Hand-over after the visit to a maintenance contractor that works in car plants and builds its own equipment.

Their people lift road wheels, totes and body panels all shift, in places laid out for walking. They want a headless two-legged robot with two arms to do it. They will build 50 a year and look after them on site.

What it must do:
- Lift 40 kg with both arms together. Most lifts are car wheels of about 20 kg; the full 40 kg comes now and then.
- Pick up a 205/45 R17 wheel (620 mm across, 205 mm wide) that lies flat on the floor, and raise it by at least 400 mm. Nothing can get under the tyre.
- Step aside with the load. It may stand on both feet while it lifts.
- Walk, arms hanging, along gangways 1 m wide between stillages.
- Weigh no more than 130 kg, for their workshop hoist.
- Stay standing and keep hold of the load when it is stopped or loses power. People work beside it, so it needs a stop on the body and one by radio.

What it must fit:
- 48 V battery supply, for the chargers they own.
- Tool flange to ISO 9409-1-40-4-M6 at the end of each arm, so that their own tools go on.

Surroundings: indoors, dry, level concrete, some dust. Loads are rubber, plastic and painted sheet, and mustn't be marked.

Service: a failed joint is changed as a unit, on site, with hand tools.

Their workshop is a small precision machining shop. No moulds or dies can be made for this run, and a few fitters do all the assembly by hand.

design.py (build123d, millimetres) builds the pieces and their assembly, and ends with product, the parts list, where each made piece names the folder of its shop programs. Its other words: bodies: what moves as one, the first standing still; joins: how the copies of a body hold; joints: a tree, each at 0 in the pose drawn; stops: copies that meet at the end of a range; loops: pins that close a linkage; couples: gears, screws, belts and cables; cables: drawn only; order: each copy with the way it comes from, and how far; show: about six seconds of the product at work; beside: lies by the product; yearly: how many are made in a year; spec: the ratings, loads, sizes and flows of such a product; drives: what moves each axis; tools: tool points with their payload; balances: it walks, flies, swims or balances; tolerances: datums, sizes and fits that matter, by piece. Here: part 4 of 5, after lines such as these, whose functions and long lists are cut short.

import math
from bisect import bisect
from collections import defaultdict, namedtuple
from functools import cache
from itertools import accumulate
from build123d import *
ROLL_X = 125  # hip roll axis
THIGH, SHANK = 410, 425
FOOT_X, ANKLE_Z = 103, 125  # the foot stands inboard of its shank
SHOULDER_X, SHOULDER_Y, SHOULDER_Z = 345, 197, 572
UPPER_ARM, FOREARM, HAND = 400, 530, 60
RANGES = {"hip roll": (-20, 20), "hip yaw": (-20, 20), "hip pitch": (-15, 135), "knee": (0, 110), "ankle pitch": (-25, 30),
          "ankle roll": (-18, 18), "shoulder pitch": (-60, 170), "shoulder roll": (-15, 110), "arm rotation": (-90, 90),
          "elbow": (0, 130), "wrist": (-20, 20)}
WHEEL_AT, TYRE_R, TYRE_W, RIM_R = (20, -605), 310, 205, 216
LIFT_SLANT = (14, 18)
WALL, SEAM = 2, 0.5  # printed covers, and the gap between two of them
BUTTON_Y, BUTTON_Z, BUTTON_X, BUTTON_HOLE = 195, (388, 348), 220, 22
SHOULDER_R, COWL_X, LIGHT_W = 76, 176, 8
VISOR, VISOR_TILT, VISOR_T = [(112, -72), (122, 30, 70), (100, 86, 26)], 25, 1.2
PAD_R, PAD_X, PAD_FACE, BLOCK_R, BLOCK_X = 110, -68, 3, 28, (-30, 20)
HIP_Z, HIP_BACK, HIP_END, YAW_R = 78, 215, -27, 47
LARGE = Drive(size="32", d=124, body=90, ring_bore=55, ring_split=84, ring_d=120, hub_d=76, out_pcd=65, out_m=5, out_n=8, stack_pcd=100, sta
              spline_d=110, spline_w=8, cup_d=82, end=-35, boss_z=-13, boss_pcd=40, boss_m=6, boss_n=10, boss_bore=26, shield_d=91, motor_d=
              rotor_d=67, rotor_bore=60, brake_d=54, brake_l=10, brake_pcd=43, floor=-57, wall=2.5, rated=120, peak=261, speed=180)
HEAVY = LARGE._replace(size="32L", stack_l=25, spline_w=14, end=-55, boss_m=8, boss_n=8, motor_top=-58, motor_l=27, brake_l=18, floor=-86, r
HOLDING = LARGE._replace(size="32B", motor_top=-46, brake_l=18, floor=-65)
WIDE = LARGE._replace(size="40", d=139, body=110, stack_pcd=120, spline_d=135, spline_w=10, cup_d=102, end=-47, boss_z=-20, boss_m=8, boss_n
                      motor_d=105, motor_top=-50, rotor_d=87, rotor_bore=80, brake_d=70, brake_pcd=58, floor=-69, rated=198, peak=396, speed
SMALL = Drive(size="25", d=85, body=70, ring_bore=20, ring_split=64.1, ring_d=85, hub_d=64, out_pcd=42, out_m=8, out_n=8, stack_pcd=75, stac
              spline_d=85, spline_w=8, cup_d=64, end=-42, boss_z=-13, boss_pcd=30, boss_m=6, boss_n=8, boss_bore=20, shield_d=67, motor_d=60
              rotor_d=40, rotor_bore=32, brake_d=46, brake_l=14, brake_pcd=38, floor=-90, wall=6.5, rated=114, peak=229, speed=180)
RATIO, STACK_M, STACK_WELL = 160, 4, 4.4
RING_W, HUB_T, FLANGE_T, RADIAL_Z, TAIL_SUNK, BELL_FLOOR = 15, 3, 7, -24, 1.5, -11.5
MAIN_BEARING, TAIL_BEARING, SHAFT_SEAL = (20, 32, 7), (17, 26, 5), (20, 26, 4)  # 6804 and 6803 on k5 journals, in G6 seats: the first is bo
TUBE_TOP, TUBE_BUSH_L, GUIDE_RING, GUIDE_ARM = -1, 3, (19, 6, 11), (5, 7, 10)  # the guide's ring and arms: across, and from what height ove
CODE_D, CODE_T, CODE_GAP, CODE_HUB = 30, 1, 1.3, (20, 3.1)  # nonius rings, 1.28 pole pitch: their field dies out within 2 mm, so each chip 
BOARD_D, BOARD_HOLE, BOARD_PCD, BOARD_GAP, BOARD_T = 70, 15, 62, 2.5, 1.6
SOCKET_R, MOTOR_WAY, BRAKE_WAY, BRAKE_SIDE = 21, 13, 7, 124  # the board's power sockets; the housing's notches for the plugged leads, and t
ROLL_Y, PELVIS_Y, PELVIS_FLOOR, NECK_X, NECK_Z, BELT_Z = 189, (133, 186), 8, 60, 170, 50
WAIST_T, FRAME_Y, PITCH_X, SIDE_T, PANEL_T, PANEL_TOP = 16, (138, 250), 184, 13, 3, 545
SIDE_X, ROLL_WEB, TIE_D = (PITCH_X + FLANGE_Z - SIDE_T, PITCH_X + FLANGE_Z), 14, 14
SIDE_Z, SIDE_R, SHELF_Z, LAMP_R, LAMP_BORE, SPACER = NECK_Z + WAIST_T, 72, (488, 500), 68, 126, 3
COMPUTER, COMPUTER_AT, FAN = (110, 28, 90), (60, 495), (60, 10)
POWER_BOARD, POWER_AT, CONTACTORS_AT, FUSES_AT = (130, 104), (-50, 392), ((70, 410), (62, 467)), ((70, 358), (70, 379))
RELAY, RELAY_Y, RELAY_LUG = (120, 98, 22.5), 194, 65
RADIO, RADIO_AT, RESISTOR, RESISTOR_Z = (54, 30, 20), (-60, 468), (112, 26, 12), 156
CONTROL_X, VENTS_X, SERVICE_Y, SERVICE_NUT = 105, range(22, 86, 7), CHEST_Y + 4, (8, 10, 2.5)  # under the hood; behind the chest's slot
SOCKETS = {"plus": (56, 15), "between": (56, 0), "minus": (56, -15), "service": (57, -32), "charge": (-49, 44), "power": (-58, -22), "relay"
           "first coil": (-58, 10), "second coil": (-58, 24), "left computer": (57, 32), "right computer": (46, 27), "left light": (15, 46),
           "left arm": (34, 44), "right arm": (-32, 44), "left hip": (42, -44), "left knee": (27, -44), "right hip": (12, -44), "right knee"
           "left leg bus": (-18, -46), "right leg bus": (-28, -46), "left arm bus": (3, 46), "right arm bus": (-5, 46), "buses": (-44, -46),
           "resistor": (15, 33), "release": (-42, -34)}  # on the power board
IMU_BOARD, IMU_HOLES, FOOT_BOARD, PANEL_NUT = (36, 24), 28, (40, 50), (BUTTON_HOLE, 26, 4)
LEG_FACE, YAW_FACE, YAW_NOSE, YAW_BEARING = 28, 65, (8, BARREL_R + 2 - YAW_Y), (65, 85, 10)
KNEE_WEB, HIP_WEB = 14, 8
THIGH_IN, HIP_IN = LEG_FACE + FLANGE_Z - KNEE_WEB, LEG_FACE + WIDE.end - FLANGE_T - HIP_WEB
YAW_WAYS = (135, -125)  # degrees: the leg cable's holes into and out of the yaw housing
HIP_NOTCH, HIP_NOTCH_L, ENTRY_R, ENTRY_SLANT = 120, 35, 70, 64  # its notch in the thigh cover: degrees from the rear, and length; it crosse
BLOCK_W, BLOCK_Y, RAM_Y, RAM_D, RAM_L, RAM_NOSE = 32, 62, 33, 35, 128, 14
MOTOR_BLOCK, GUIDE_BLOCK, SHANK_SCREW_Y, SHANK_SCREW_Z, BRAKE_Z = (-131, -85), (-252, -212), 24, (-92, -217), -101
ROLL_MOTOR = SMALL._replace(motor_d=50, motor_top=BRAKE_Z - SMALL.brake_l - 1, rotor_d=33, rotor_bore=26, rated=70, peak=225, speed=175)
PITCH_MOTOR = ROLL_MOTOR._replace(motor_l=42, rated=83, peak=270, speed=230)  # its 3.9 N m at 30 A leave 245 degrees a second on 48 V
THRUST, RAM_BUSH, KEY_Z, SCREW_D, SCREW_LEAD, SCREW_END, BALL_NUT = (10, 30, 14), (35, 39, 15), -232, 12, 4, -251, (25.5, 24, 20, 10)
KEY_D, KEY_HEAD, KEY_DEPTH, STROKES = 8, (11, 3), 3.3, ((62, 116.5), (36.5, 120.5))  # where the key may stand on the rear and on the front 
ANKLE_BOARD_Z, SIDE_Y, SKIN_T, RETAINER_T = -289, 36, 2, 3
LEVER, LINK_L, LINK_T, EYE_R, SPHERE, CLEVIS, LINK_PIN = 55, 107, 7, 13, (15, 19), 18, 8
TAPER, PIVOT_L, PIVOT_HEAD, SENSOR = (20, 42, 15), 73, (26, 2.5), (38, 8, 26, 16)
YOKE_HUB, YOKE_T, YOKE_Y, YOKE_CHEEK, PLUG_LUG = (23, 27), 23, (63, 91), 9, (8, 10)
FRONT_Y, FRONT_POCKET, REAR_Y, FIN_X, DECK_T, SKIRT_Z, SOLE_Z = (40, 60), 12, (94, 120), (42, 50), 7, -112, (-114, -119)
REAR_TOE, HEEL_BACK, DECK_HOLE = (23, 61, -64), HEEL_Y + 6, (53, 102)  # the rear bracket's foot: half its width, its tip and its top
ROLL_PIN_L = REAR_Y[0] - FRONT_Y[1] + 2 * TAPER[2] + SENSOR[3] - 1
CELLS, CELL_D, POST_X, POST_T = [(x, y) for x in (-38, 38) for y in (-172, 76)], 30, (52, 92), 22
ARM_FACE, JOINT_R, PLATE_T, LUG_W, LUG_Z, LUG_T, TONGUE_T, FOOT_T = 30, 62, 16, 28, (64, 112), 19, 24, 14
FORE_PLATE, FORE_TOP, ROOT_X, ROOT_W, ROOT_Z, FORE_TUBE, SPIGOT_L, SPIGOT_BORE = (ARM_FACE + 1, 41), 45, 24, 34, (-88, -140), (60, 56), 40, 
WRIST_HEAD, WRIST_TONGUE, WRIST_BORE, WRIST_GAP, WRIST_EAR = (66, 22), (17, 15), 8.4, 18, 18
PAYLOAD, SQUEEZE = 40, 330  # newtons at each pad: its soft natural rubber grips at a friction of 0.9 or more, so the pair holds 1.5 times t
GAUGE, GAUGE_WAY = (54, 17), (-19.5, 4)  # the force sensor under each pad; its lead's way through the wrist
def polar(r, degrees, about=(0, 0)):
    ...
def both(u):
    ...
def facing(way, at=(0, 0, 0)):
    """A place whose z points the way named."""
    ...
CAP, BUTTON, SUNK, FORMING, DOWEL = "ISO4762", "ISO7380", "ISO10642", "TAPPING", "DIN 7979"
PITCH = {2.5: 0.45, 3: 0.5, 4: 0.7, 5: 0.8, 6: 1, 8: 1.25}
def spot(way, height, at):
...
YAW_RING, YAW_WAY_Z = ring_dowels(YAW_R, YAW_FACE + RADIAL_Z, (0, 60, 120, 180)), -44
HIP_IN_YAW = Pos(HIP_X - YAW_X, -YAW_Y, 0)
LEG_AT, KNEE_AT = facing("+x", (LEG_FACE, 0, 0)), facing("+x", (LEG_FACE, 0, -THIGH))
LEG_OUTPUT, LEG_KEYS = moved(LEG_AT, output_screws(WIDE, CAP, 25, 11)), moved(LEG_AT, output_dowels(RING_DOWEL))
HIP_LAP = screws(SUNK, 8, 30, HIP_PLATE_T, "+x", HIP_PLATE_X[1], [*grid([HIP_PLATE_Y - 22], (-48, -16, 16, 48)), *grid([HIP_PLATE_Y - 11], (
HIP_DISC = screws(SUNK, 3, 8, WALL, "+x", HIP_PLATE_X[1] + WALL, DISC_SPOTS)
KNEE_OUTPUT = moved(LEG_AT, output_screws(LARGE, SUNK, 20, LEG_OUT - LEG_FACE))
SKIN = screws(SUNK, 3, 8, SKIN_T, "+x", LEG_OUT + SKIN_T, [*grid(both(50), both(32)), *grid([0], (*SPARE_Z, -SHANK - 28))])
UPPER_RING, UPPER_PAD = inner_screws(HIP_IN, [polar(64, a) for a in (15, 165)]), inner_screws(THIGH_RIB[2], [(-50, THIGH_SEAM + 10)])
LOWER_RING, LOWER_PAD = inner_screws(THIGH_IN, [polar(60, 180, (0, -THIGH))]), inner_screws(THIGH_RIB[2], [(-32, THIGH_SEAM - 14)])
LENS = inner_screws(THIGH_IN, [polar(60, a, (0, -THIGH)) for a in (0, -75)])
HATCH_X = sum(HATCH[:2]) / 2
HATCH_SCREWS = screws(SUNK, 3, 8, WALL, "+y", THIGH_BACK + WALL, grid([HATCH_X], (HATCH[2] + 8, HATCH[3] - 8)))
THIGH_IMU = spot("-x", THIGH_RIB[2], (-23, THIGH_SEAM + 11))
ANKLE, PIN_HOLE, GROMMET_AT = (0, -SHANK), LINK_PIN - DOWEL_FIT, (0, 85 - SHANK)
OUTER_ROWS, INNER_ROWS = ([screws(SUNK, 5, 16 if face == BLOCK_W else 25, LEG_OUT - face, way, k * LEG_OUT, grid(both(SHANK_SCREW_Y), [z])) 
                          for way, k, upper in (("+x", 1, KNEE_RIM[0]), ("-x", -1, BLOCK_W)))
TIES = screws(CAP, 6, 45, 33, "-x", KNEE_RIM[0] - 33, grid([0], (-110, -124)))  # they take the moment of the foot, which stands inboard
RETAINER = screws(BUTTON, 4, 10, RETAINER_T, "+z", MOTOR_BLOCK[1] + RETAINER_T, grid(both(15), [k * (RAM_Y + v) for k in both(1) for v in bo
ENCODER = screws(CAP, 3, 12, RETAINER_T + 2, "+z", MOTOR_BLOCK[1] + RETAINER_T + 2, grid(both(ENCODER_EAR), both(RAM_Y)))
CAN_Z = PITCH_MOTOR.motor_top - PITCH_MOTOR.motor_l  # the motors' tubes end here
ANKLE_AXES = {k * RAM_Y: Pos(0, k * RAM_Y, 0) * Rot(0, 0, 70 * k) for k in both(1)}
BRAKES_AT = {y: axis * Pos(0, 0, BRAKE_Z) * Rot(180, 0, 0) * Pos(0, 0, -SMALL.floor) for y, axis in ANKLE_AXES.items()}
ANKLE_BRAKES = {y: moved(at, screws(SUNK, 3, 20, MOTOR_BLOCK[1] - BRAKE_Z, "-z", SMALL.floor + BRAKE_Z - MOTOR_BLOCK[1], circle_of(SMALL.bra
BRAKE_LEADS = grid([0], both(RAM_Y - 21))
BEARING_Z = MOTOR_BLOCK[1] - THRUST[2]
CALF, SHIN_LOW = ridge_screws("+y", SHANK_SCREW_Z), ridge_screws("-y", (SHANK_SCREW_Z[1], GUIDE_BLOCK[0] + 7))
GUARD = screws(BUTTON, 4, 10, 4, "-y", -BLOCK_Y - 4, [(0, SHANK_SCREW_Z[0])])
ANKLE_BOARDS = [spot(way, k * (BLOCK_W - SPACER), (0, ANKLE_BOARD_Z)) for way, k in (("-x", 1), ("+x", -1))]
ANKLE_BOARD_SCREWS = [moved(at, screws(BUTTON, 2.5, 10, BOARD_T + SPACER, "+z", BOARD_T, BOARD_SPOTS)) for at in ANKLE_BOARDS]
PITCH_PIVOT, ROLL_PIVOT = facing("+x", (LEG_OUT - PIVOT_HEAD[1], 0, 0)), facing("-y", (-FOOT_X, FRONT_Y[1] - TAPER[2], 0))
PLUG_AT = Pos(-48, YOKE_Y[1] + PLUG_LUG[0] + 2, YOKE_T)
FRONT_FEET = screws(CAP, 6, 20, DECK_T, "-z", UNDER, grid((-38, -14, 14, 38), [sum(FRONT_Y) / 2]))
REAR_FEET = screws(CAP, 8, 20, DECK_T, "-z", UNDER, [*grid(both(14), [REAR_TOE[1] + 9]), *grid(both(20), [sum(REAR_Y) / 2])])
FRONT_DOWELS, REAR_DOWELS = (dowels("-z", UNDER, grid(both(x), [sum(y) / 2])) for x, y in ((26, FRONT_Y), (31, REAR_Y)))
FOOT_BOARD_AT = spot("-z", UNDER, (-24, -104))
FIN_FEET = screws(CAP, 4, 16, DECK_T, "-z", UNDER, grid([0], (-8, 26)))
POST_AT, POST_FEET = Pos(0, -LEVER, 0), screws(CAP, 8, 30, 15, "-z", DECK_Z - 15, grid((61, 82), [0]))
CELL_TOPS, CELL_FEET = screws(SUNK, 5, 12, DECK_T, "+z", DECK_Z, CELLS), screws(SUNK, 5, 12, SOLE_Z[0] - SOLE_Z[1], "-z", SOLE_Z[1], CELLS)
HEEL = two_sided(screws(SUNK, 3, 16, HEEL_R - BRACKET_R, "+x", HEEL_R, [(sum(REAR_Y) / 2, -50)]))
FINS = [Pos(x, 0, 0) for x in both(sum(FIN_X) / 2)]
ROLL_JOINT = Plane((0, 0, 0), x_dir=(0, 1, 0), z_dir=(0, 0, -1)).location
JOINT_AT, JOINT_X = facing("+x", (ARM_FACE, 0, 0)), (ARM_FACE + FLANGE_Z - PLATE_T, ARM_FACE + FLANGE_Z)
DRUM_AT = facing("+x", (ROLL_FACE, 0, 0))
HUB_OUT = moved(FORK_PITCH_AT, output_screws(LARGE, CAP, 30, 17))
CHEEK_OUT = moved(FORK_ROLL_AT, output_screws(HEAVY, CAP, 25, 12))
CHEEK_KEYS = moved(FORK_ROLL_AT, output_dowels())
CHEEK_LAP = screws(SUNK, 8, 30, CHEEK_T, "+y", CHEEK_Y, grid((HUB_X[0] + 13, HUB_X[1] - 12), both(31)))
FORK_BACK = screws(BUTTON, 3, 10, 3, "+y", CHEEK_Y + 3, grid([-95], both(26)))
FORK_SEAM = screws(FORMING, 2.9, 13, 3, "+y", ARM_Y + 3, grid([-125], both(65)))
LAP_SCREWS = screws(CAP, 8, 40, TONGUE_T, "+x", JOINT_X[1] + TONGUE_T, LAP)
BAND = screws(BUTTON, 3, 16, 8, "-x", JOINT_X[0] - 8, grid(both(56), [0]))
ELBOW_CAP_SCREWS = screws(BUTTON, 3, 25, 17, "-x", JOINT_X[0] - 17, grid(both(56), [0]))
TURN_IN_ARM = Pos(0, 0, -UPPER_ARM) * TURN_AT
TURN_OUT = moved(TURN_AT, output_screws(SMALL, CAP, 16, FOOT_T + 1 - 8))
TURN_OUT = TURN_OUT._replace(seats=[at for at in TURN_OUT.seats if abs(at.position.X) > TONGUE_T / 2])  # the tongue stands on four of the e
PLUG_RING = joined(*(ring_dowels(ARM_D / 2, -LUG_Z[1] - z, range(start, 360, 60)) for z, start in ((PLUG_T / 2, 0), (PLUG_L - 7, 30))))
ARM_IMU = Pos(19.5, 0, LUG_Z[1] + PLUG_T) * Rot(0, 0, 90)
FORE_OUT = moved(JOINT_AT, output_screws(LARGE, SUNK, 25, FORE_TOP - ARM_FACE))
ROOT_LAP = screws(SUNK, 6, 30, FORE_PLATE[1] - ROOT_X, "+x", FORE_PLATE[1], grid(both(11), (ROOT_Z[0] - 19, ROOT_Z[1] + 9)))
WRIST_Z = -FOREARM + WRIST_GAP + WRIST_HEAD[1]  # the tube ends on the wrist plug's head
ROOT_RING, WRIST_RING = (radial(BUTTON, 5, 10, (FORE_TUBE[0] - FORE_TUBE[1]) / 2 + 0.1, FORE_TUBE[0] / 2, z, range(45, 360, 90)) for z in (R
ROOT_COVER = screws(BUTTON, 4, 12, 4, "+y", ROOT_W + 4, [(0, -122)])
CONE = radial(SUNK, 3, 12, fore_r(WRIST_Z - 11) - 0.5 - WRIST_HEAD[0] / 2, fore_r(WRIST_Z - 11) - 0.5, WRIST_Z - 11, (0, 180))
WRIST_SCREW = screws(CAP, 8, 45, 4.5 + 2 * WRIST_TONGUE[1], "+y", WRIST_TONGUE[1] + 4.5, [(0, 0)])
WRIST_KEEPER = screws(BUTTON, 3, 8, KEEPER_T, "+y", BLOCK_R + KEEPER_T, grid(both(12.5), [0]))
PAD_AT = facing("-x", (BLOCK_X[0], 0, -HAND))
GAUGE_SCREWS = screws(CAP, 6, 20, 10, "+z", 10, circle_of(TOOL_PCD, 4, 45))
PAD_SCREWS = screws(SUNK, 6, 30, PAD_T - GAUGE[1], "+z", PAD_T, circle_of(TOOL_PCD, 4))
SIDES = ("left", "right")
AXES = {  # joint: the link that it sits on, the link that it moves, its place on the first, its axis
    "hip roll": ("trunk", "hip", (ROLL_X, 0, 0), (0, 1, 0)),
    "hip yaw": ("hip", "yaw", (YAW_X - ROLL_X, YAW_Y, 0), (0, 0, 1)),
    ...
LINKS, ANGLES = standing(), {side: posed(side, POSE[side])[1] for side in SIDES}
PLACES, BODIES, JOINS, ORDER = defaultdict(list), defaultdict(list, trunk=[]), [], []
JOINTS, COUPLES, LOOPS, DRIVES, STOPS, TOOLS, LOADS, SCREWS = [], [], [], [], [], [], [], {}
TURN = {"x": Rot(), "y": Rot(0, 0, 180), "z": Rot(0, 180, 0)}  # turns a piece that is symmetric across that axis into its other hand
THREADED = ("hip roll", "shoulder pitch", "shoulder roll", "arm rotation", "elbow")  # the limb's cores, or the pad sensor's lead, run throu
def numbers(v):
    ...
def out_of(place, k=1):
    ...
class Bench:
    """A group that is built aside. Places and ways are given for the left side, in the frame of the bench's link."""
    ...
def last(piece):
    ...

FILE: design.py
def drive(side, joint, g, link, at):
    """Builds the drive of a joint. Its housing goes with the link named, its output with the joint's other link."""
    base, stop = (LARGE, HEAVY) if g is HOLDING else (g, g)  # whose gear and motor it has, and whose brake
    rotor, n, own, e = joint + " rotor", f" {base.size}", f" {g.size}", g.end
    motor_at = Pos(0, 0, g.motor_top - base.motor_top)
    output = next(other for other in AXES[joint][:2] if other != link)
    sense = round(Vector(out_of(at)).dot(Vector(AXES[joint][3]))) * (1 if output == AXES[joint][1] else -1)
    b, out = Bench(f"{joint} drive", side, link, at), Bench(f"{joint} output", side, link, at * Rot(0, 0, sense * ANGLES[side][joint]))
    race = " 25" if g is SMALL else " 32"
    out.step([b.copy("Output bearing outer ring" + race), ring := out.copy("Output bearing inner ring" + race, body=output)], None, 0)
    if g is not SMALL:
        flange = out.on(frame=at)
        flange.put("Gear ring" + n, "-z")
        flange.screw(ring_screws(g))
    if joint == "hip yaw":  # while an anvil still reaches the bearing's back
        out.dowel(FLANGE_KEYS, ring, body=output)
    hub = out.put("Output hub" + n, "+z", body=output, **({"glue": ring} if g is SMALL else {}))
    cup = out.put("Flexspline" + n, "-z", body=output)
    out.screw(boss_screws(g), body=output)
    if g is SMALL:
        out.dowel(BOSS_KEYS, cup, ring, body=output)
    out.put("Cable tube" + own, "-z", body=output, glue=hub)
    if joint in THREADED:
        out.put("Cable bush", "+z", body=output, press=hub)

    spindle = b.aside(rotor)
    shaft = spindle.put("Rotor shaft" + own, body=rotor)
    magnets = spindle.put("Rotor" + n, "+z", motor_at, body=rotor, glue=shaft)
    main = spindle.unit("+z", Pos(0, 0, e - 1.5 - MAIN_BEARING[2]), ("Bearing 6804 outer ring", link), ("Bearing 6804 inner ring", rotor, shaft))

    housing = b.put("Motor housing" + own)
    b.unit("+z", Pos(0, 0, g.floor - stop.floor), (f"Brake {stop.size}", link), (f"Brake disc {stop.size}", rotor))
    b.screw(brake_screws(g))
    stator = b.put("Stator" + n, "+z", motor_at, glue=housing)
    b.take(spindle, "+z")
    like = LARGE if g is HEAVY else base
    shield = b.put(f"Bearing shield {like.size}", "+z", Pos(0, 0, e - like.end), press=housing, glue=main[0])
    b.put("Shaft seal", "+z", Pos(0, 0, e - 1.5), press=shield)
    b.unit("-z", Pos(0, 0, tail_z(g) - TAIL_BEARING[2]), ("Bearing 6803 outer ring", link), ("Bearing 6803 inner ring", rotor, shaft))
    wave = b.put("Wave generator" + n, "+z", body=rotor, glue=shaft)
    b.put("Circular spline" + n, "+z")
    if g is SMALL:
        b.put("Gear ring" + n, "+z")
    b.take(out, "+z")
    b.screw(stack_screws(g))
    b.put("Rotor magnet ring", "-z", Pos(0, 0, board_z(g) + CODE_GAP), body=rotor, glue=shaft)
    board = b.put("Upright drive board" if g is SMALL else "Drive board", "-z", Pos(0, 0, board_z(g)) * Rot(0, 180, 0))
    if joint not in THREADED:
        b.screw(board_screws(g))
    b.put("Tube bush", "-z", Pos(0, 0, board_z(g) - (BOARD_T + TUBE_BUSH_L) / 2), glue=board)
    b.put("Output magnet ring", "-z", Pos(0, 0, code_z(g)), body=output)
    b.put("Set screw M2x3", "+y", Pos(0, 0, code_z(g)) * CODE_SCREW, 8, body=output)
    if joint in THREADED:
        b.fit("Cable guide", "-z", board_screws(g, guided=True), at=Pos(0, 0, board_z(g) - BOARD_T) * Rot(0, 180, 0))

    COUPLES.append({"follows": b.joint(rotor, "hinge", link, rotor, (0, 0, e), "+z"), "drive": f"{side} {joint}", "ratio": -sense * RATIO, "between": [wave, cup], "unit": True})
    DRIVES.append({"joint": f"{side} {joint}", "by": [stator, magnets], "rated": g.rated, "peak": g.peak, "speed": g.speed, "brake": True})
    return b


def large_drive(b, joint, at, web, g=LARGE, aside=None):
    b.take(drive(b.side, joint, g, b.link, b.frame * at), out_of(at))
    b.screw(moved(at, mount_screws(g, web)), clear=35 if aside else 25, aside=aside)


# ---------------------------------------------------------------- foot and ankle
def taper(b, way, at, outer, inner, seat_piece):
    return b.unit(way, at, ("Ankle bearing cup", outer, seat_piece), ("Ankle bearing cone", inner))


def pivot(b, piece, length, at, way):
    """The pin of an ankle axis: its screw draws the bearings' cones and all between them together. The shims that set their preload aren't drawn"""
    b.put(piece, way, at)
    b.put("Pivot washer", out_of(at, -1), at * Pos(0, 0, -length - 3))
    b.screw(moved(at, screws(BUTTON, 8, 20, 3, "-z", -length - 3, [(0, 0)])))


def ankle_rods(side):
    """For the rear and the front link, seen from the shank: its name, the link that it pushes, its upper and its lower pin."""
    yoke = Pos(0, 0, -SHANK) * Rot(-ANGLES[side]["ankle pitch"], 0, 0)
    foot = yoke * Pos(-FOOT_X, 0, 0) * Rot(0, ANGLES[side]["ankle roll"], 0)
    for end, link, y, low in (("rear", "yoke", RAM_Y, yoke * Pos(0, LEVER, 0)), ("front", "foot", -RAM_Y, foot * Pos(FOOT_X, -LEVER, 0))):
        eye = low.position
        yield end, link, Pos(0, y, eye.Z + math.sqrt(LINK_L ** 2 - eye.X ** 2 - (eye.Y - y) ** 2)), low


PIN_AT = facing("+x", (-CLEVIS / 2 - 7, 0, 0))

def build_foot(side):
    b = Bench("ankle yoke", side, "yoke")
    yoke = b.put("{} yoke")
    b.unit("+x", facing("+x", (-SENSOR[3] / 2, 0, 0)), ("Ankle encoder", "yoke", yoke), ("Ankle encoder hub", "shank"), how="glue")
    for way, k in (("+x", 1), ("-x", -1)):
        taper(b, way, spot(way, k * SENSOR[3] / 2, (0, 0)), "yoke", "shank", yoke)
    b.put("Foot plug", "+z", PLUG_AT)
    for name, way, into, y, ring in (("Front bracket", "-y", "+y", FRONT_Y[1] - TAPER[2], FRONT_Y[1]), ("Rear bracket", "+y", "-y", REAR_Y[0] + TAPER[2], YOKE_Y[1])):
        side_bench = Bench(name.lower(), side, "foot")
        bracket = side_bench.put(name)
        taper(side_bench, into, spot(into, y, (0, 0)), "foot", "yoke", bracket)
        if way == "+y":
            side_bench.unit(way, spot(way, y, (0, 0)), ("Ankle encoder", "foot", bracket), ("Ankle encoder hub", "yoke"), how="glue")
        b.put("Pivot spacer", way, spot("+y", ring, (-FOOT_X, 0)))
        b.take(side_bench, way)
    pivot(b, "Roll pin", ROLL_PIN_L, ROLL_PIVOT, "-y")

    foot = Bench("foot", side, "foot")
    deck = foot.put("{} foot plate")
    foot.step([foot.copy("Load cell", Pos(*at, SOLE_Z[0])) for at in CELLS], "-z", 60)
    foot.screw(CELL_TOPS)
    foot.take(b, "+z")
    foot.dowel(FRONT_DOWELS, deck, last("Front bracket"))
    foot.dowel(REAR_DOWELS, deck, last("Rear bracket"))
    foot.screw(FRONT_FEET)
    foot.screw(REAR_FEET)
    post = foot.fit("Post", "+z", moved(POST_AT, POST_FEET), at=POST_AT, across="y")
    for at in FINS:
        foot.fit("Fin", "-y" if at.position.X < 0 else [(0, 0, 1), (0, -3, 0), (0, 0, 150)], moved(at, FIN_FEET), at=at, travel=20)
    foot.board("Foot board", FOOT_BOARD_AT * Pos(0, 0, SPACER), imu_screws(FOOT_BOARD_AT))
    plate = foot.fit("Sole plate", "-z", CELL_FEET)
    foot.put("Sole", "-z", glue=plate)
    foot.fit("Heel cover", "+y", HEEL)
    for end, link, top, low in ankle_rods(side):
        rod, up = Bench(f"{end} link", side, "shank"), (top.position - low.position).normalized()
        at = Plane(top.position, x_dir=Vector(1, 0, 0) - up * up.X, z_dir=up).location
        eye = rod.put("Ankle link", at=at, body=f"{end} link")
        for z, pin, body in ((0, top, f"{end} ram"), (-LINK_L, low, link)):
            race, ball = rod.copy("Spherical bearing race", at * Pos(0, 0, z), f"{end} link"), rod.copy("Spherical bearing ball", pin, body)
            rod.step([race, ball], tuple(Plane(at).x_dir), 40)
            JOINS.append([race, eye, "press"])
        foot.on(link).take(rod, "+z")
        foot.on("shank").put("Link pin", tuple(Plane(low).x_dir), low * PIN_AT, 60, body=link, press=yoke if link == "yoke" else post)
    return foot


def build_shank(side):
    b, guide = Bench("shank", side, "shank"), Bench("guide block", side, "shank")
    motors, block_, rams = b.put("Motor block", across="y"), guide.put("Guide block"), {}
    for end, link, top, low in ankle_rods(side):
        y, ram, rotor, s = top.position.Y, f"{end} ram", f"{end} screw", b.aside(f"{end} screw")
        axis, (g, motor, hub) = ANKLE_AXES[y], (PITCH_MOTOR, "Ankle pitch", "Long rotor hub") if end == "rear" else (ROLL_MOTOR, "Ankle", "Rotor hub")
        spindle, nut = s.copy("Ball screw", axis, rotor), s.copy("Ball nut", top, ram)
        s.step([spindle, nut], None, 0)
        hub = s.put(hub, "+z", axis, body=rotor, glue=spindle)
        magnets = s.put(f"{motor} rotor", "+z", axis, body=rotor, glue=hub)
        rams[end] = s.put("Ram", "-z", top, 200, body=ram)
        b.unit("-z", BRAKES_AT[y], ("Brake 25", "shank"), ("Brake disc 25", rotor))
        b.screw(ANKLE_BRAKES[y])
        stator = b.put(f"{motor} stator", "-z", axis, glue=motors)
        b.unit("+z", axis * Pos(0, 0, BEARING_Z), ("Thrust bearing outer ring", "shank"), ("Thrust bearing inner ring", rotor))
        b.take(s, "-z")
        b.put("Bearing nut", "+z", axis * Pos(0, 0, MOTOR_BLOCK[1]), body=rotor)
        rams[rotor] = spindle
        for way, z in (("+z", GUIDE_BLOCK[1] - RAM_BUSH[2]), ("-z", GUIDE_BLOCK[0])):
            guide.put("Ram bush", way, Pos(0, y, z), press=block_)
        # The front ram serves both axes, as in any parallel ankle: the controller narrows the roll as the toes go down, to 11 degrees one way at -15 and 6 at -25.
        slide = b.joint(ram, "slide", "shank", ram, top.position, "+z")
        b.joint(f"{end} link", "ball", ram, f"{end} link", top.position, tuple((top.position - low.position).normalized()))
        LOOPS.append({"type": "ball", "between": [b.body(f"{end} link"), b.body(link)], "at": b.point(low.position)})
        COUPLES.append({"follows": b.joint(rotor, "hinge", "shank", rotor, (0, y, BEARING_Z), "+z"), "drive": slide,
                        "ratio": 360 / SCREW_LEAD * (-1 if side == "left" else 1), "between": [spindle, nut], "unit": True})
        DRIVES.append({"by": [stator, magnets], "rated": g.rated, "peak": g.peak, "speed": g.speed, "brake": True,
                       **({"joint": f"{side} ankle pitch"} if end == "rear" else {"joint": f"{side} ankle roll", "with": f"{side} ankle pitch"})})
    b.fit("Retainer", "+z", RETAINER)
    for end, y in (("rear", RAM_Y), ("front", -RAM_Y)):
        b.unit("+z", Pos(0, y, 0), ("Screw encoder", "shank"), ("Screw encoder magnet", f"{end} screw", rams[f"{end} screw"]))
    b.screw(ENCODER)
    b.take(guide, "-z")
    for way, k in (("+y", 1), ("-y", -1)):
        b.put("Ram key", way, spot(way, k * (BLOCK_Y - KEY_HEAD[1]), (0, KEY_Z)), press=block_)
    b.take(build_foot(side), "-z")
    for end, link, top, low in ankle_rods(side):
        b.put("Link pin", "+x", top * PIN_AT, 60, body=f"{end} ram", press=rams[end])
    plates = ("Shank outer plate", "+x", [*OUTER_ROWS, TIES]), ("Shank inner plate", [(-12, 0, 0), (0, 0, 450)], INNER_ROWS)
    for (name, way, rows), at, s in zip(plates, ANKLE_BOARDS, ANKLE_BOARD_SCREWS):
        plate = b.aside(name.lower())
        plate.put(name, across="y")
        plate.board("Drive board", at, s)
        if way != "+x":
            plate.put("Grommet", "-x", spot("-x", -BLOCK_W, GROMMET_AT), 20)
        b.take(plate, way)
        for row in rows:
            b.screw(row)
    pivot(b, "Pivot pin", PIVOT_L, Pos(0, 0, -SHANK) * PITCH_PIVOT, "+x")
    b.fit("{} calf cover", "+y", CALF)
    b.fit("{} shin cover", "-y", SHIN_LOW)
    b.fit("{} shin guard", "-y", GUARD)
    return b


# ---------------------------------------------------------------- leg and hip
def build_leg(side):
    b = Bench("leg", side, "thigh")
    b.put("{} thigh")
    large_drive(b, "hip pitch", LEG_AT, HIP_WEB, WIDE)
    large_drive(b, "knee", KNEE_AT, KNEE_WEB)
    b.board("Inertial board", THIGH_IMU * Pos(0, 0, SPACER), imu_screws(THIGH_IMU))
    b.fit("Hatch", "+y", HATCH_SCREWS, at=Pos(HATCH_X, 0, 0))
    b.fit("{} upper thigh cover", "-x", UPPER_RING, UPPER_PAD)
    b.fit("{} lower thigh cover", "-x", LOWER_RING, LOWER_PAD)
    b.fit("{} knee lens", "-x", LENS)
    b.take(build_shank(side), "+x", 300)
    b.on("shank").screw(KNEE_OUTPUT)
    b.on("shank").fit("Shank skin", "+x", SKIN, across="y")
    yaw = b.on("yaw", frame=HIP_IN_YAW)
    yaw.dowel(LEG_KEYS, yaw.fit("Hip plate", "+x", LEG_OUTPUT, across="z"))
    return b


def build_hip(side):
    b = Bench("hip", side, "yaw")
    housing, hip = b.put("{} yaw housing"), b.on("hip")
    b.take(drive(side, "hip yaw", SMALL, "yaw", YAW_AT), "+z")
    b.dowel(YAW_RING, housing, last("Gear ring 25"))
    bearing = b.unit("-z", Pos(0, 0, -YAW_FACE), ("Bearing 6813 outer ring", "yaw", housing), ("Bearing 6813 inner ring", "hip"))
    top = hip.fit("{} hip top plate", "+z", YAW_OUT)
    bottom = hip.put("{} hip bottom plate", "-z", press=bearing[1])
    wall = hip.put("Hip link", "+y", across="z")
    hip.screw(HIP_TOP)
    hip.screw(HIP_BOTTOM)
    hip.dowel(TOP_DOWELS, top, wall)
    hip.dowel(BOTTOM_DOWELS, bottom, wall)
    hip.fit("{} hip lid", "+z", LID)
    return b


# ---------------------------------------------------------------- arm
def build_forearm(side):
    b = Bench("forearm", side, "forearm")
    b.put("Forearm tube")
    b.fit("Forearm root", "+z", ROOT_RING, across="y")
    return b, b.fit("Wrist plug", "-z", WRIST_RING, across="y")


def build_arm(side):
    b = Bench("arm", side, "elbow")
    upper, fore, hand = (b.on(link) for link in ("arm", "forearm", "hand"))
    b.put("Elbow tongue", across="y")
    b.take(drive(side, "arm rotation", SMALL, "arm", TURN_IN_ARM), "+z")
    b.screw(TURN_OUT)
    b.fit("Joint plate", "-x", LAP_SCREWS, across="y")
    large_drive(b, "elbow", JOINT_AT, PLATE_T)
    b.put("{} elbow shell", "-x")
    b.fit("{} elbow cap", "-x", ELBOW_CAP_SCREWS)
    tube = upper.put("Upper arm tube", "+z", travel=400)
    upper.dowel(moved(TURN_IN_ARM, RING_DOWELS), tube, last("Gear ring 25"))

    top = Bench("shoulder drum", side, "arm", ROLL_JOINT)
    top.put("Joint plate", across="y")
    top.fit("Arm plug", "+x", LAP_SCREWS, across="y")
    top.board("Inertial board", ARM_IMU * Pos(0, 0, SPACER), imu_screws(ARM_IMU))
    top.fit("Drum band", "-x", BAND, across="y")
    large_drive(top, "shoulder roll", DRUM_AT, PLATE_T, HEAVY)
    upper.take(top, "+z")
    upper.dowel(PLUG_RING, tube, last("Arm plug"))

    fore.fit("Forearm plate", "+x", FORE_OUT, across="y")
    forearm, plug = build_forearm(side)
    fore.take(forearm, "-z")
    fore.screw(ROOT_LAP)
    fore.fit("{} forearm cheek", [(15, 0, 0), (0, 0, -220), (-7, 0, 0), (0, 0, -430)], ROOT_COVER)
    fore.fit("Forearm cone", "-z", CONE, travel=450)
    block_ = hand.fit("Wrist block", "-z", WRIST_SCREW if side == "left" else moved(TURN["y"], WRIST_SCREW), across="y")
    hand.fit("Wrist keeper", "+y" if side == "left" else "-y", WRIST_KEEPER if side == "left" else moved(TURN["y"], WRIST_KEEPER), across="y")
    hand.fit("Pad sensor", "-x", moved(PAD_AT, GAUGE_SCREWS), at=PAD_AT)
    pad = hand.fit("Pad", "-x", moved(PAD_AT, PAD_SCREWS), at=PAD_AT)
    hand.put("Pad face", "-x", PAD_AT, glue=pad)
    TOOLS.append({"on": pad, "at": hand.point((PAD_X, 0, -HAND)), "payload_kg": PAYLOAD / 2})
    LOADS.append({"on": pad, "newtons": SQUEEZE, "way": hand.way("+x"), "at": TOOLS[-1]["at"]})
    STOPS.extend({"joint": f"{side} wrist", "at": end, "between": [block_, plug]} for end in RANGES["wrist"])
    fork = b.on("fork")
    fork.dowel(CHEEK_KEYS, fork.fit("Shoulder cheek", "+y", CHEEK_OUT, across="z"))
    return b, [block_, plug]


# ---------------------------------------------------------------- trunk
def panel_part(b, piece, at, wall):
    b.put(piece, out_of(at), at)
    b.put("Panel nut", out_of(at, -1), at * Pos(0, 0, -wall - PANEL_NUT[2]), 25)


def build_trunk():
    b = Bench("trunk", "left", "trunk")
    sides = [b.on(side=side) for side in SIDES]
    pelvis = b.put("Pelvis")
    for half in sides:
        large_drive(half, "hip roll", ROLL_AT, ROLL_WEB, HEAVY)
        half.fit("Roll cap", "-y", ROLL_CAP, at=Pos(ROLL_X, 0, 0), across="z")
    b.put("Camera mount", "-y")
    b.fit("Camera", "-y", CAMERA_SCREWS)
    b.fit("Nose", "-y", NOSE)
    b.fit("Braking resistor", "+y", RESISTOR_SCREWS)

    frame = b.aside("frame")
    waist = frame.put("Waist plate")
    for half in (frame.on(side=side) for side in SIDES):
        half.dowel(SIDE_DOWELS, waist, half.put("{} side plate", "+z"))
        half.screw(SIDE_FOOT)
    b.take(frame, "+z")
    b.dowel(NECK_DOWELS, waist, pelvis)
    b.screw(NECK)
    b.fit("Battery", "-y", two_sided(PACK))
    b.fit("Shelf", "-y", two_sided(SHELF))
    b.fit("Safety relay", "+z", RELAY_SCREWS)
    b.fit("Shoulder tie", "+z", two_sided(TIE), at=TIE_PLACE)

    panel = b.aside("rear panel")
    panel.put("Rear panel")
    for at in COMPUTERS:
        panel.fit("Computer", "+y", moved(at, CASE), at=at)
        panel.fit("Fan", "+y", moved(at, FAN_SCREWS), at=at * FAN_AT)
    panel.board("Power board", spot("-y", FRAME_Y[1] - SPACER, POWER_AT), POWER)
    for piece, at in zip(("Contactor", "Contactor", "Fuse", "Service fuse", "Radio receiver"), (*CONTACTORS_AT, *FUSES_AT, RADIO_AT)):
        panel.put(piece, "-y", spot("-y", FRAME_Y[1], at))
    panel.screw(SWITCHGEAR)
    b.take(panel, "+y")
    b.screw(two_sided(PANEL))
    for half in sides:
        large_drive(half, "shoulder pitch", PITCH_AT, SIDE_T, HOLDING, aside=(0, -200, 0))

    chest = b.aside("chest")
    chest.put("Chest")
    chest.put("Service socket", "-y", SERVICE_AT)
    chest.put("Socket nut", "+y", SERVICE_AT * Pos(0, 0, -WALL - SERVICE_NUT[2]), 25)
    b.take(chest, "-y")
    b.screw(two_sided(CHEST_TABS))
    b.fit("Back", "+y", two_sided(BACK_TABS))
    b.fit("Waist cover", "-y", two_sided(CHIN))
    b.fit("Tail", "+y", two_sided(TAIL), TAIL_FOOT)

    hood, grille = b.aside("hood"), b.aside("grille")
    cowl = hood.put("Cowl")
    hood.put("Visor", (0, -math.cos(math.radians(VISOR_TILT)), math.sin(math.radians(VISOR_TILT))), glue=cowl)
    b.take(hood, "+z", 300)
    grille.put("Grille")
    for piece, at in (("Charging socket", SOCKET_AT), ("Reset button", RESET_AT), ("Release switch", RELEASE_AT)):
        panel_part(grille, piece, at, WALL)
    b.take(grille, "-z")
    b.screw(GRILLE)
    for half in sides:
        half.put("Light board", "+x", facing("+x", (LAMP_X, *SHOULDER)))
        half.step([half.copy("Spacer", facing("+x", (LAMP_X + BOARD_T, *at))) for at in LAMP_SPOTS], "+x", 60)
        half.fit("Light ring", "+x", LAMP, at=facing("+x", (COWL_X, *SHOULDER)))
    return b


def build_robot():
    b = build_trunk()
    for side in SIDES:
        hip, leg, fork = b.on("hip", side), b.on("yaw", side, HIP_IN_YAW), b.on("fork", side)
        hip.take(build_hip(side), "+y")
        hip.screw(HIP_OUT)
        hip.dowel(HIP_KEYS, last("Hip link"))
        hip.fit("Hip cap", "+y", HIP_CAP, across="z")
        leg.take(build_leg(side), "+x", 400)
        leg.screw(HIP_LAP)
        leg.fit("Hip disc", "+x", HIP_DISC, across="z")
        fork.fit("Shoulder hub", "+x", HUB_OUT, across="z")
        arm, clamp = build_arm(side)
        fork.take(arm, "+x", 300)
        fork.screw(CHEEK_LAP)
        fork.put("{} fork front", "-y")
        fork.fit("{} fork rear", "+y", FORK_BACK, FORK_SEAM)
        half, flank_ = b.on(side=side), Bench("flank", side, "trunk")
        flank_.put("{} flank")
        for piece, z in zip(("Stop button", "Power button"), BUTTON_Z if side == "right" else ()):
            panel_part(flank_, piece, spot("+x", BUTTON_X, (BUTTON_Y, z)), 3)
        half.take(flank_, [(6, 0, 0), (0, 0, -15), (28, 0, 0), (0, 0, -40), (0, 300, 0)])
        half.screw(FLANK)
        half.fit("{} wing", "+y", WING)
        for joint, (on, moves, at, axis) in AXES.items():
            span = [round(end - ANGLES[side][joint], 1) for end in RANGES[joint]]
            b.on(on, side).joint(joint, "hinge", on, moves, at, axis, range=span, **({"holds_by": clamp} if joint == "wrist" else {}))
    PLACES["Tyre"], PLACES["Rim"], BODIES["wheel"] = [Pos(*WHEEL_AT)], [Pos(*WHEEL_AT)], ["Tyre-1", "Rim-1"]
    lift = Vector(*(-math.tan(math.radians(a)) for a in LIFT_SLANT), 1)
    JOINTS.append({"name": "wheel", "type": "slide", "on": "trunk", "moves": "wheel", "at": [*WHEEL_AT, 0], "axis": numbers(lift.normalized()), "range": [0, 600], "loose": True,
                   "after": {f"{side} shoulder roll": 15 for side in SIDES}})
    ORDER.extend([*b.steps, {"put": ["Tyre-1", "Rim-1"], "from": [0, -1, 0], "travel": 700}])


build_robot()


# ================================================================ cables
CABLES = []
LEG_D, LIMB_D, MOTOR_D = 8, 6, 5  # two feeds and one feed of 2 x 1.5 mm2, each with a bus pair; three phases of 1.5 mm2
CORE_D, CORE_BEND = 2.4, 8  # a loose PTFE core, or the twisted bus, and the radius of its bends
MOUTH_R, PLUG_R, FACE_X = BOARD_D / 2 - 4, BOARD_D / 2 + 4, BLOCK_W - SPACER - BOARD_T - 3


def outlet(name, *way, depth=5):
    return POWER_AT[0] + SOCKETS[name][0], FRAME_Y[1] - SPACER - BOARD_T - depth, POWER_AT[1] + SOCKETS[name][1], *way


def stud(at, k, y, *way):
    return at[0] + 12 * k, y, at[1], *way


def cable(d, *route):
    """Benches, each followed by points in its frame: (x, y, z), or with the cable's way there."""
    through = []
    for item in route:
        if isinstance(item, Bench):
            b = item
        else:
            through.append([b.body(), b.point(item[:3]), b.way(item[3]) if item[3:] else None])
    for before, here, after in zip(through[:1] + through, through, through[1:] + through[-1:]):
        here[2] = here[2] or numbers(sum(((Vector(q[1]) - Vector(p[1])).normalized() for p, q in ((before, here), (here, after)) if p is not q), Vector()).normalized())
    CABLES.append({"d": d, "finish": "black rubber", "through": through})

def socket(g, k, *way):
    """Where a limb cable's sheath ends, over a power socket: its single cores make the last bend."""
    return (k * SOCKET_R, 0, board_z(g) - 13, *way) if g is SMALL else (k * PLUG_R, 0, board_z(g) - 2.5, *way)


def loose_cores(b, g, k, count):
    """Through a drive's shaft a cable has no sheath. Its cores twist loosely about one another up to the guide, and from there bend to their socket and lie still."""
    end, row = socket(g, k, "+z"), [(1.2, CORE_D * n) for n in (-1, 0, 1)] + [(1.2 - CORE_D, CORE_D * n / 2) for n in both(1)]
    z = min(end[2], board_z(g) - BOARD_T - GUIDE_RING[2] + 2)
    for u, v in row[:count]:
        r, out = CORE_BEND + 1.2 - u, (k, 0, 0)
        cable(CORE_D, b, (k * u, v, HUB_T + 6, "-z"), (k * u, v, z, "-z"), (k * (u + r), v, z - r, out), (end[0] - k * CORE_BEND, v, z - r, out), (end[0] + k * (r - CORE_BEND), v, z, "+z"),
              *[(end[0] + k * (r - CORE_BEND), v, end[2], "+z")] * (end[2] > z))
    return 0, 0, HUB_T + 6  # where the sheath ends


def drive_leads(b, g):
    """Motor and brake leave the housing by its notches, and pass round the board's rim to their sockets."""
    stator, face, rim, a = g.motor_top - g.motor_l, board_z(g) - BOARD_T, BOARD_D / 2, BRAKE_SIDE if b.side == "left" else 180 - BRAKE_SIDE
    cable(1.6, b, (*polar(g.brake_d / 2 - 1, a), g.floor - 1), (*polar(rim - 2, a), back(g) + 1), (*polar(rim + 3, a), board_z(g), "-z"), (*polar(rim - 1, a), face - 3.5))
    if g is SMALL:
        r = (g.brake_d + g.motor_d) / 4
        cable(MOTOR_D, b, (0, -r, stator, "-z"), (0, -r - 3, g.floor), (0, -rim - 2.8, face, "-z"), (0, -SOCKET_R, face - 12.5, "+y"))
    else:
        r = g.motor_d / 2 - 4
        cable(MOTOR_D, b, (0, -r, stator, "-z"), (0, -r, back(g), "-z"), (0, -rim - 3.5, face - 2.5))
    return b


def limb_cables(side):
    k, main = 1 if side == "left" else -1, Bench("", "left", "trunk")
    hip, yaw, thigh, shank, yoke, foot, fork, arm, elbow, fore, hand, trunk = (Bench("", side, link) for link in "hip yaw thigh shank yoke foot fork arm elbow forearm hand trunk".split())
    hip_roll, pitch, hip_yaw, hip_pitch, knee, roll, turn, bend = (drive_leads(b.on(frame=at), g) for b, at, g in (
        (trunk, ROLL_AT, HEAVY), (trunk, PITCH_AT, HOLDING), (yaw, YAW_AT, SMALL), (thigh, LEG_AT, WIDE), (thigh, KNEE_AT, LARGE),
        (arm, ROLL_JOINT * DRUM_AT, HEAVY), (arm, TURN_IN_ARM, SMALL), (elbow, JOINT_AT, LARGE)))
    drum, split = arm.on(frame=ROLL_JOINT), outlet(side + " arm", depth=24)

    cable(LIMB_D, main, outlet(side + " arm", "-y"), (*split, "-y"), *[(25, 178, 448)] * (k > 0), trunk, (88, 186, 494, "+z"), (90, 230, 540), (102, 244, 560), pitch, socket(HOLDING, 1))
    cable(2.5, main, outlet(side + " arm bus", "-y"), split)
    cable(LIMB_D, pitch, (*loose_cores(pitch, HOLDING, -1, 3), "+z"), fork, (-120, 0, 0, "+x"), (-92, 22, 0), (-80, 52, 0), (-52, 68, 0, "+x"), (-24, 66, 0), roll, (*loose_cores(roll, HEAVY, 1, 3), "-z"))
    cable(LIMB_D, roll, socket(HEAVY, -1), drum, (-46, -22, 36), (-40, 0, 70, "+z"), (-22, 0, 94, "+x"), (0, 0, 114, "+z"), (0, 0, 128, "+z"), turn, socket(SMALL, 1, "+z"))
    cable(LIMB_D, turn, (*loose_cores(turn, SMALL, -1, 3), "+z"), elbow, (0, 0, 114, "-z"), (-22, 0, 94, "-x"), (-40, 0, 70, "-z"), (-40, 22, 36), bend, socket(LARGE, 1))
    cable(2.5, drum, (24, 0, 132, "+z"), turn, (0, 24, socket(SMALL, 1)[2], "+z"))
    x, a, z = GAUGE_WAY[0], 42 if k > 0 else 138, board_z(LARGE) - BOARD_T - GUIDE_RING[2] + 2  # the pad sensor's lead ends on the elbow's board
    cable(CORE_D, hand, (x - 5, 0, -HAND - 2), (x - 3, 0, -HAND + 14, "+z"), (x - 3, 0, -10, "+z"), fore, (x, 0, WRIST_GAP - FOREARM, "+z"), (x, 0, WRIST_Z, "+z"), (-6, 0, ROOT_Z[1], "+z"),
          (-6, 4, ROOT_Z[0] - 4, "+z"), (6, 24, -78), (24, 37, -78), (42, 37, -68), (49, 20, -45), (50, 0, -10, "+z"), (42, 0, 0, "-x"),
          bend, (0, 0, z, "-z"), (*polar(CORE_BEND, a), z - CORE_BEND, (*polar(1, a), 0)), (*polar(MOUTH_R - 3, a), z - CORE_BEND, (*polar(1, a), 0)), (*polar(MOUTH_R + 5, a), z + 4, "+z"))

    split = (k * 11, 230, 338)
    cable(LEG_D, main, split, trunk, (11, 232, 305, "-z"), (11, 228, 210), (10, 216, 165), (9, 188, 118), (8, 150, 82), (12, 124, 56), (26, 110, 18), (50, 100, 0), (74, 94, 0), hip_roll, socket(HEAVY, -1))
    for d, name in ((4, "hip"), (4, "knee"), (2.5, "leg bus")):
        cable(d, main, outlet(f"{side} {name}", "-y"), outlet(f"{side} {name}", depth=24), (k * 11, 222, 350), split)
    cable(LEG_D, hip_roll, (*loose_cores(hip_roll, HEAVY, 1, 5), "+z"), hip, (0, 216, 0, "+y"), (26, 242, 0, "+x"), (54, 220, 0), (68, 199, 0), (84, 190, -4), (86, 183, -24), (84, 176, -40),
          yaw, (-31, 31, YAW_WAY_Z), (-24, 16, -50), hip_yaw, socket(SMALL, -1))
    leaves = *polar(YAW_R, YAW_WAYS[1]), YAW_WAY_Z, (*polar(1, YAW_WAYS[1]), 0)  # from here to the thigh cover, a free arch takes up the hip's pitch
    enters = HIP_IN - (LEG_D + 1) / 2, *polar(ENTRY_R, HIP_NOTCH), (0, *polar(-1, HIP_NOTCH + ENTRY_SLANT))
    cable(LEG_D, hip_yaw, socket(SMALL, 1), yaw, (-3, -14, -52), leaves, (-53, -71, -39), (-80, -98, -21), (-99, -117, 10),
          thigh, (-109, -52, 12), (-83, -81, 25), (-51, -72, 48), enters, (-41.5, -4, 60.5), (-47.5, 22, 52.5), (-48.5, 38, 28), hip_pitch, socket(WIDE, 1))
    cable(LIMB_D, hip_pitch, socket(WIDE, -1), thigh, (-48.5, -44, -24), (-46, -41, -42), (-38, -38, -58), (-34, -36, -82), (-12, -30, -140), (-5, -12, -225), (-8, -12, -280), (-33, -24, -322), (-35, -34, -354), (-37, -42, -388), knee, socket(LARGE, -1))
    cable(2.5, thigh, (12, -23, -256, "-z"), (0, -21, -290), (-32, -14, -324), (-35, -14, -350), (-38, -14, -376))
    cable(LIMB_D, knee, socket(LARGE, 1), thigh, (-35, 45, -424), (-43, 45, -436, "-x"), (-58, 56, -448), shank, (-56, 66, -28), (-38, 56, -54), (-28, 41, -73), (-28, 18, -74), (-27, 3, -88), (-27, 4, -122, "-z"),
          (-27, 4, GUIDE_BLOCK[0] + 8, "-z"), (-23, 20, -270), (-FACE_X, MOUTH_R, ANKLE_BOARD_Z))
    cable(LIMB_D, shank, (-FACE_X, -MOUTH_R, ANKLE_BOARD_Z, "-y"), (0, -57, ANKLE_BOARD_Z, "+x"), (FACE_X, -MOUTH_R, ANKLE_BOARD_Z, "+y"))
    for way, g in ((1, PITCH_MOTOR), (-1, ROLL_MOTOR)):  # the rear screw's leads go to the outer board
        y, down = way * RAM_Y, [(-19, 4 * way, -100, "-z"), (-19, 4 * way, -132, "-z"), *[(0, 0, -152, "+x"), (20, -2, -180)] * (way > 0), (20 * way, -2, -208, "-z"), (21 * way, -2, GUIDE_BLOCK[0], "-z")]
        cable(MOTOR_D, shank, (21 * way, y, g.motor_top - g.motor_l, "-z"), (21.5 * way, y, CAN_Z - 4, "-z"), (26 * way, -3, -208, "-z"), (25 * way, -3, GUIDE_BLOCK[0] + 4, "-z"), (19 * way, -6, -290), (FACE_X * way, 0, -326))
        cable(2, shank, (-4, y - 13 * way, -78), (-17, 5 * way, -80), *down, (FACE_X * way, 12 * way, -258))
        cable(1.6, shank, (0, BRAKE_LEADS[way > 0][1], BRAKE_Z, "+z"), (0, BRAKE_LEADS[way > 0][1], -82, "+z"), (-10, 7 * way, -75), *down, (FACE_X * way, -18 * way, -260))
    cable(2, yoke, (-1, 0, SENSOR[0] / 2, "+z"), (-1, 0, 34, "+z"), shank, (14, 6, -330), (20, 10, -296), (FACE_X, 22, -264))
    plug = tuple(PLUG_AT.position)[:2]
    cable(5, shank, (-FACE_X, -22, -264), (-19, -8, -296), (-21, 0, -328), (-39, 0, -340, "-x"), (-54, 16, -345), yoke, (-58, 72, 76), (*plug, YOKE_T + 26, "-z"))
    x, y, z = FOOT_BOARD_AT.position + (0, 0, -9)
    under = [(*DECK_HOLE, -80, "-z"), (*DECK_HOLE, -97, "-z"), (42, 103, -108, "-x"), (18, 96, -108), (8, 78, -108), (-8, 72, -108), (-14, 52, -108), (-30, -20, -108, "-y"), (-30, -72, -108, "-y"), (x, y + 21, z)]
    cable(3, yoke, (*plug, YOKE_T - PLUG_LUG[1], "-z"), (*plug, -4, "-z"), foot, (72, 106, -40), *under)
    cable(2, foot, (0, REAR_Y[1] - 3, -14, "+y"), (0, 128, -28, "-z"), (0, 116, -42, "-y"), (10, 88, -46), (42, 86, -56), *under)
    for u, v in CELLS:
        to = [(-14, 52, -108), (-30, -20, -109, "-y"), (-30, -72, -109, "-y"), (x + u / 4, y + 12, z)] if v > 0 else [(-16, -150, -108), (x + u / 4, y - 20, z)]
        cable(2.5, foot, (math.copysign(abs(u) - CELL_D / 2, u), v, -108), *[(0, v, -108, "-x")] * (u > 0), *to)
    cable(2.5, trunk, (LAMP_X, SHOULDER_Y, SHOULDER_Z - LAMP_R, "-x"), (155, 203, 482), (135, 208, 452), (102, 222, 439), main, *[(20, 222, 439)] * (k > 0), outlet(side + " light"))
    cable(2, trunk, (COMPUTER_AT[0] + 30, 286, 480, "+x"), (COMPUTER_AT[0] + 42, 287, 480), (COMPUTER_AT[0] + 49, 281, 480, "-y"))


def trunk_cables():
    b, (first, second), (fuse, service) = Bench("", "left", "trunk"), CONTACTORS_AT, FUSES_AT
    cable(6, b, (92, 190, 344, "+z"), (88, 200, 358), stud(fuse, 1, 218, "+y"))  # battery plus to both fuses
    cable(6, b, (84, 190, 344, "+z"), (84, 196, 370), stud(service, 1, 218, "+y"))
    cable(6, b, stud(fuse, -1, 218, "-y"), (52, 178, 376), (56, 176, 402), stud(first, -1, 195, "+y"))
    cable(6, b, stud(first, 1, 195, "-y"), (78, 168, 438, "+z"), stud(second, 1, 195, "+y"))
    cable(6, b, stud(first, 1, 195, "-y"), (66, 162, 404), (22, 184, 394), outlet("between", "+y"))  # precharge
    cable(6, b, stud(second, -1, 195, "-y"), (34, 170, 450), (10, 192, 414), outlet("plus", "+y"))
    cable(6, b, (68, 190, 344, "+z"), (42, 196, 370), (12, 216, 378), outlet("minus", "+y"))  # battery minus
    cable(4, b, stud(service, -1, 218, "-y"), (34, 206, 368), outlet("service", "+y"))
    cable(3, b, (46, 230, 404, "-x"), (16, 218, 402), (-80, 218, 402), outlet("first coil", "+y"))
    cable(3, b, (38, 230, 463, "-x"), (0, 218, 452), (-80, 218, 420), outlet("second coil", "+y"))
    cable(3, b, (24 - BUTTON_X, BUTTON_Y, BUTTON_Z[1], "+x"), (-150, 198, 364), (-118, 212, 370), outlet("power", "+y"))
    top, end = SHELF_Z[1] + RELAY[2] / 2, RELAY[0] / 2
    cable(4, b, (24 - BUTTON_X, BUTTON_Y, BUTTON_Z[0], "+x"), (-150, 196, 396), (-108, 180, 430), (-92, 170, 492, "+z"), (-end, 170, top, "+x"))  # the stop's two channels
    cable(4, b, outlet("relay", "-y"), (-106, 210, 410), (-96, 216, 492, "+z"), (-end, 216, top, "+x"))
    cable(3, b, (94, 226, 416, "+x"), (110, 216, 440), (86, 222, 467, "-x"))  # the contactors' mirror contacts, in series
    cable(3, b, (86, 214, 470, "+x"), (100, 200, 478), (98, 172, 496, "+z"), (end, 170, top, "-x"))
    cable(3, b, (end, 222, top, "+x"), (74, 230, 530), (74, 252, 556, "+y"), (74, 266, 540, "-z"))  # stop signal
    cable(3, b.on(frame=RESET_AT), (0, 0, -24, "-z"), b, (-117, 265, 444), (-122, 262, 462), (-120, 262, 532), (-100, 260, 554), (-80, 246, 552), (-74, 230, 528), (-end, 228, top, "+x"))
    cable(3, b.on(frame=RELEASE_AT), (0, 0, -24, "-z"), b, (84, 262, 444), (56, 252, 436), (40, 232, 432), (-10, 214, 410), (-74, 214, 368), outlet("release", "+y"))
    cable(4, b, (RADIO_AT[0] - RADIO[0] / 2, 236, RADIO_AT[1] + 11, "-x"), (-100, 222, 482), (-88, 200, 497, "+z"), (-end, 200, top, "+x"))  # the radio stop's two channels, and its supply
    cable(4, b, (20, PELVIS_Y[1] + RESISTOR[2], RESISTOR_Z, "+y"), (20, 220, 172), (19.5, 238, 200, "+z"), (19.5, 238, 338, "+z"), (0, 216, 400), outlet("resistor", "+y"))
    cable(4, b.on(frame=SERVICE_AT), (0, 0, -12, "-z"), b, (-20, 166, 384), (-76, 164, 468), (-78, 164, 506, "+z"), (-70, 196, 534), (-50, 244, 560), (-50, 266, 540, "-z"))
    cable(5, b.on(frame=SOCKET_AT), (0, 0, -24, "-z"), b, (20, 258, 444), (34, 250, 440), (26, 218, 436), (-20, 212, 430), (-86, 214, 434), outlet("charge", "+y"))
    cable(4, b, outlet("left computer", "+x"), (38, 240, 438), (50, 256, 440), (56, 268, 450, "+z"))  # the computers' supply
    cable(4, b, outlet("right computer", "+x"), (24, 240, 432), (28, 256, 437), (8, 262, 432), (-20, 260, 436), (-30, 268, 450, "+z"))
    cable(5, b, outlet("buses", "-y"), (-80, 212, 362), (8, 210, 420), (38, 230, 439), (42, 252, 441), (42, 268, 450, "+z"))  # the four buses
    cable(4, b, (24, 266, 540, "+z"), (0, 266, 562, "-x"), (-24, 266, 540, "-z"))  # Ethernet
    cable(4, b, (0, 92, 50, "+z"), (0, 106, 68), (0, 136, 74), (0, 188, 122), (0, 218, 170), (0, 234, 215), (0, 238, 325), (24, 242, 375), (28, 242, 420), (52, 242, 440), (60, 256, 441), (72, 268, 450, "+z"))  # camera


trunk_cables()
for side_ in SIDES:
    limb_cables(side_)


def move(seconds, legs=(), arms=(), **more):
    """Rows of angles for the left and the right limb, in the order of AXES."""
    rows = [(side, joints, row) for joints, pair in ((list(AXES)[:6], legs), (list(AXES)[6:], arms)) for side, row in zip(SIDES, pair)]
    return {"move": {f"{side} {joint}": round(angle - ANGLES[side][joint], 1) for side, joints, row in rows for joint, angle in zip(joints, row)} | more, "seconds": seconds}


HALF_SQUAT = (10.6, -3.4, 113.2, 78.1, 22.5, -3.5), (2, -1.1, 115.1, 84.5, 27.5, -7)
SQUAT = (12.7, -6.8, 130.3, 97.4, 24.5, -7.6), (1.2, 0.1, 133.8, 105.2, 29.6, -5.6)
RISING = (11.2, -4.4, 118, 80.6, 20.2, -4.7), (1.7, -0.8, 120.5, 87.7, 25.3, -6.6)
RISEN = (10.1, -2.7, 102.4, 56.1, 11.3, -2.7), (2, -1.2, 105.1, 63.8, 16.8, -7.1)
CARRY = (10.1, -2.7, 97.5, 45.5, 5.7, -2.7), (1.9, -1, 101.1, 54.9, 11.9, -6.9)
SHOW = [move(0.8, arms=[(34, 24, 20, 70), (34, 24, 20, 70)]), move(0.8, arms=[(46, 8, 8, 48), (50, 10, -6, 46)]),
        move(0.7, HALF_SQUAT, [(56.5, 1.2, 10.6, 33.1), (64.7, 8.2, -10.3, 35.9)], wheel=135),
        move(0.7, SQUAT, [(75, 1.7, 7.3, 6), (81.5, 5.9, -8.9, 6)], wheel=270),
        move(0.4, arms=[(75.2, -0.3, 8.1, 6), (81.5, 3.8, -8.9, 6)]),
        move(0.7, RISING, [(70.6, -1.4, 5.4, 19.3), (66.5, 6.3, -5.2, 34.5)], wheel=335),
        move(0.7, RISEN, [(60.1, -2.4, 2.9, 43.5), (56.8, 7.2, -1.7, 54.7)], wheel=411),
        move(0.8, CARRY, [(55.6, -2.3, -0.7, 62.9), (49.2, 7.1, 3.1, 75.4)], wheel=540)]


# ================================================================ pieces
ALLOY, ALUMINIUM, SHEET, CHROMOLY, STAINLESS, NYLON = "aluminium 7075-T6", "aluminium 6061-T6", "aluminium 5052-H32", "alloy steel 42CrMo4", "stainless steel 304", "PA12"
BLACK, PAINT, PLASTIC, RUBBER, STEEL, BOARD = "#1c1c1e anodised", "#1c1c1e paint", "black plastic", "black rubber", "steel", "green plastic"


def made(folder, material, finish, **more):
    return {"folder": folder, "material": material, "finish": finish, **more}


def bought(name, finish=None, grams=None, **more):
    return {"bought": name, **({"finish": finish, "grams": grams} if finish else {}), **more}


def thread(male, d, pitch, z, length):
    return {"male": male, "d": d, "pitch": pitch, "from": [0, 0, z], "to": [0, 0, z + length]}


def female(s, depth=None):
    """The tapped holes of a bought unit, for that set of screws."""
    end = -s.grip - depth if depth else -s.length - 1.5 * (s.grip > 0)
    return [{"male": False, "d": s.d, "pitch": PITCH[s.d], "from": numbers((at * Pos(0, 0, -s.grip)).position), "to": numbers((at * Pos(0, 0, end)).position)} for at in s.seats]


if __name__ == "__main__":
    assembly = Compound(children=[
        *[place * make_output_hub(LARGE) for place in PLACES["Output hub 32"]],  # Output hub 32
        *[place * make_gear_ring(LARGE) for place in PLACES["Gear ring 32"]],  # Gear ring 32
        *[place * make_bearing_shield(LARGE) for place in PLACES["Bearing shield 32"]],  # Bearing shield 32
        *[place * make_motor_housing(LARGE) for place in PLACES["Motor housing 32"]],  # Motor housing 32
        *[place * make_rotor_shaft(LARGE) for place in PLACES["Rotor shaft 32"]],  # Rotor shaft 32
        *[place * make_cable_tube(LARGE) for place in PLACES["Cable tube 32"]],  # Cable tube 32
        *[place * make_motor_housing(HOLDING) for place in PLACES["Motor housing 32B"]],  # Motor housing 32B
        *[place * make_rotor_shaft(HOLDING) for place in PLACES["Rotor shaft 32B"]],  # Rotor shaft 32B
        *[place * make_cable_tube(HOLDING) for place in PLACES["Cable tube 32B"]],  # Cable tube 32B
        *[place * make_output_bearing_inner(LARGE) for place in PLACES["Output bearing inner ring 32"]],  # Output bearing inner ring 32
        *[place * make_output_bearing_outer(LARGE) for place in PLACES["Output bearing outer ring 32"]],  # Output bearing outer ring 32
        *[place * make_flexspline(LARGE) for place in PLACES["Flexspline 32"]],  # Flexspline 32
        *[place * make_circular_spline(LARGE) for place in PLACES["Circular spline 32"]],  # Circular spline 32
        *[place * make_wave_generator(LARGE) for place in PLACES["Wave generator 32"]],  # Wave generator 32
        *[place * make_stator(LARGE) for place in PLACES["Stator 32"]],  # Stator 32
        *[place * make_ring(LARGE.rotor_bore, LARGE.rotor_d, *rotor_z(LARGE)) for place in PLACES["Rotor 32"]],  # Rotor 32
        *[place * make_brake(LARGE) for place in PLACES["Brake 32"]],  # Brake 32
        *[place * make_brake_disc(LARGE) for place in PLACES["Brake disc 32"]],  # Brake disc 32
        *[place * make_output_hub(HEAVY) for place in PLACES["Output hub 32L"]],  # Output hub 32L
        *[place * make_gear_ring(HEAVY) for place in PLACES["Gear ring 32L"]],  # Gear ring 32L
        *[place * make_motor_housing(HEAVY) for place in PLACES["Motor housing 32L"]],  # Motor housing 32L
        *[place * make_rotor_shaft(HEAVY) for place in PLACES["Rotor shaft 32L"]],  # Rotor shaft 32L
        *[place * make_cable_tube(HEAVY) for place in PLACES["Cable tube 32L"]],  # Cable tube 32L
        *[place * make_flexspline(HEAVY) for place in PLACES["Flexspline 32L"]],  # Flexspline 32L
        *[place * make_circular_spline(HEAVY) for place in PLACES["Circular spline 32L"]],  # Circular spline 32L
        *[place * make_wave_generator(HEAVY) for place in PLACES["Wave generator 32L"]],  # Wave generator 32L
        *[place * make_stator(HEAVY) for place in PLACES["Stator 32L"]],  # Stator 32L
        *[place * make_ring(HEAVY.rotor_bore, HEAVY.rotor_d, *rotor_z(HEAVY)) for place in PLACES["Rotor 32L"]],  # Rotor 32L
        *[place * make_brake(HEAVY) for place in PLACES["Brake 32L"]],  # Brake 32L
        *[place * make_brake_disc(HEAVY) for place in PLACES["Brake disc 32L"]],  # Brake disc 32L
        *[place * make_output_hub(WIDE) for place in PLACES["Output hub 40"]],  # Output hub 40
        *[place * make_gear_ring(WIDE) for place in PLACES["Gear ring 40"]],  # Gear ring 40
        *[place * make_bearing_shield(WIDE) for place in PLACES["Bearing shield 40"]],  # Bearing shield 40
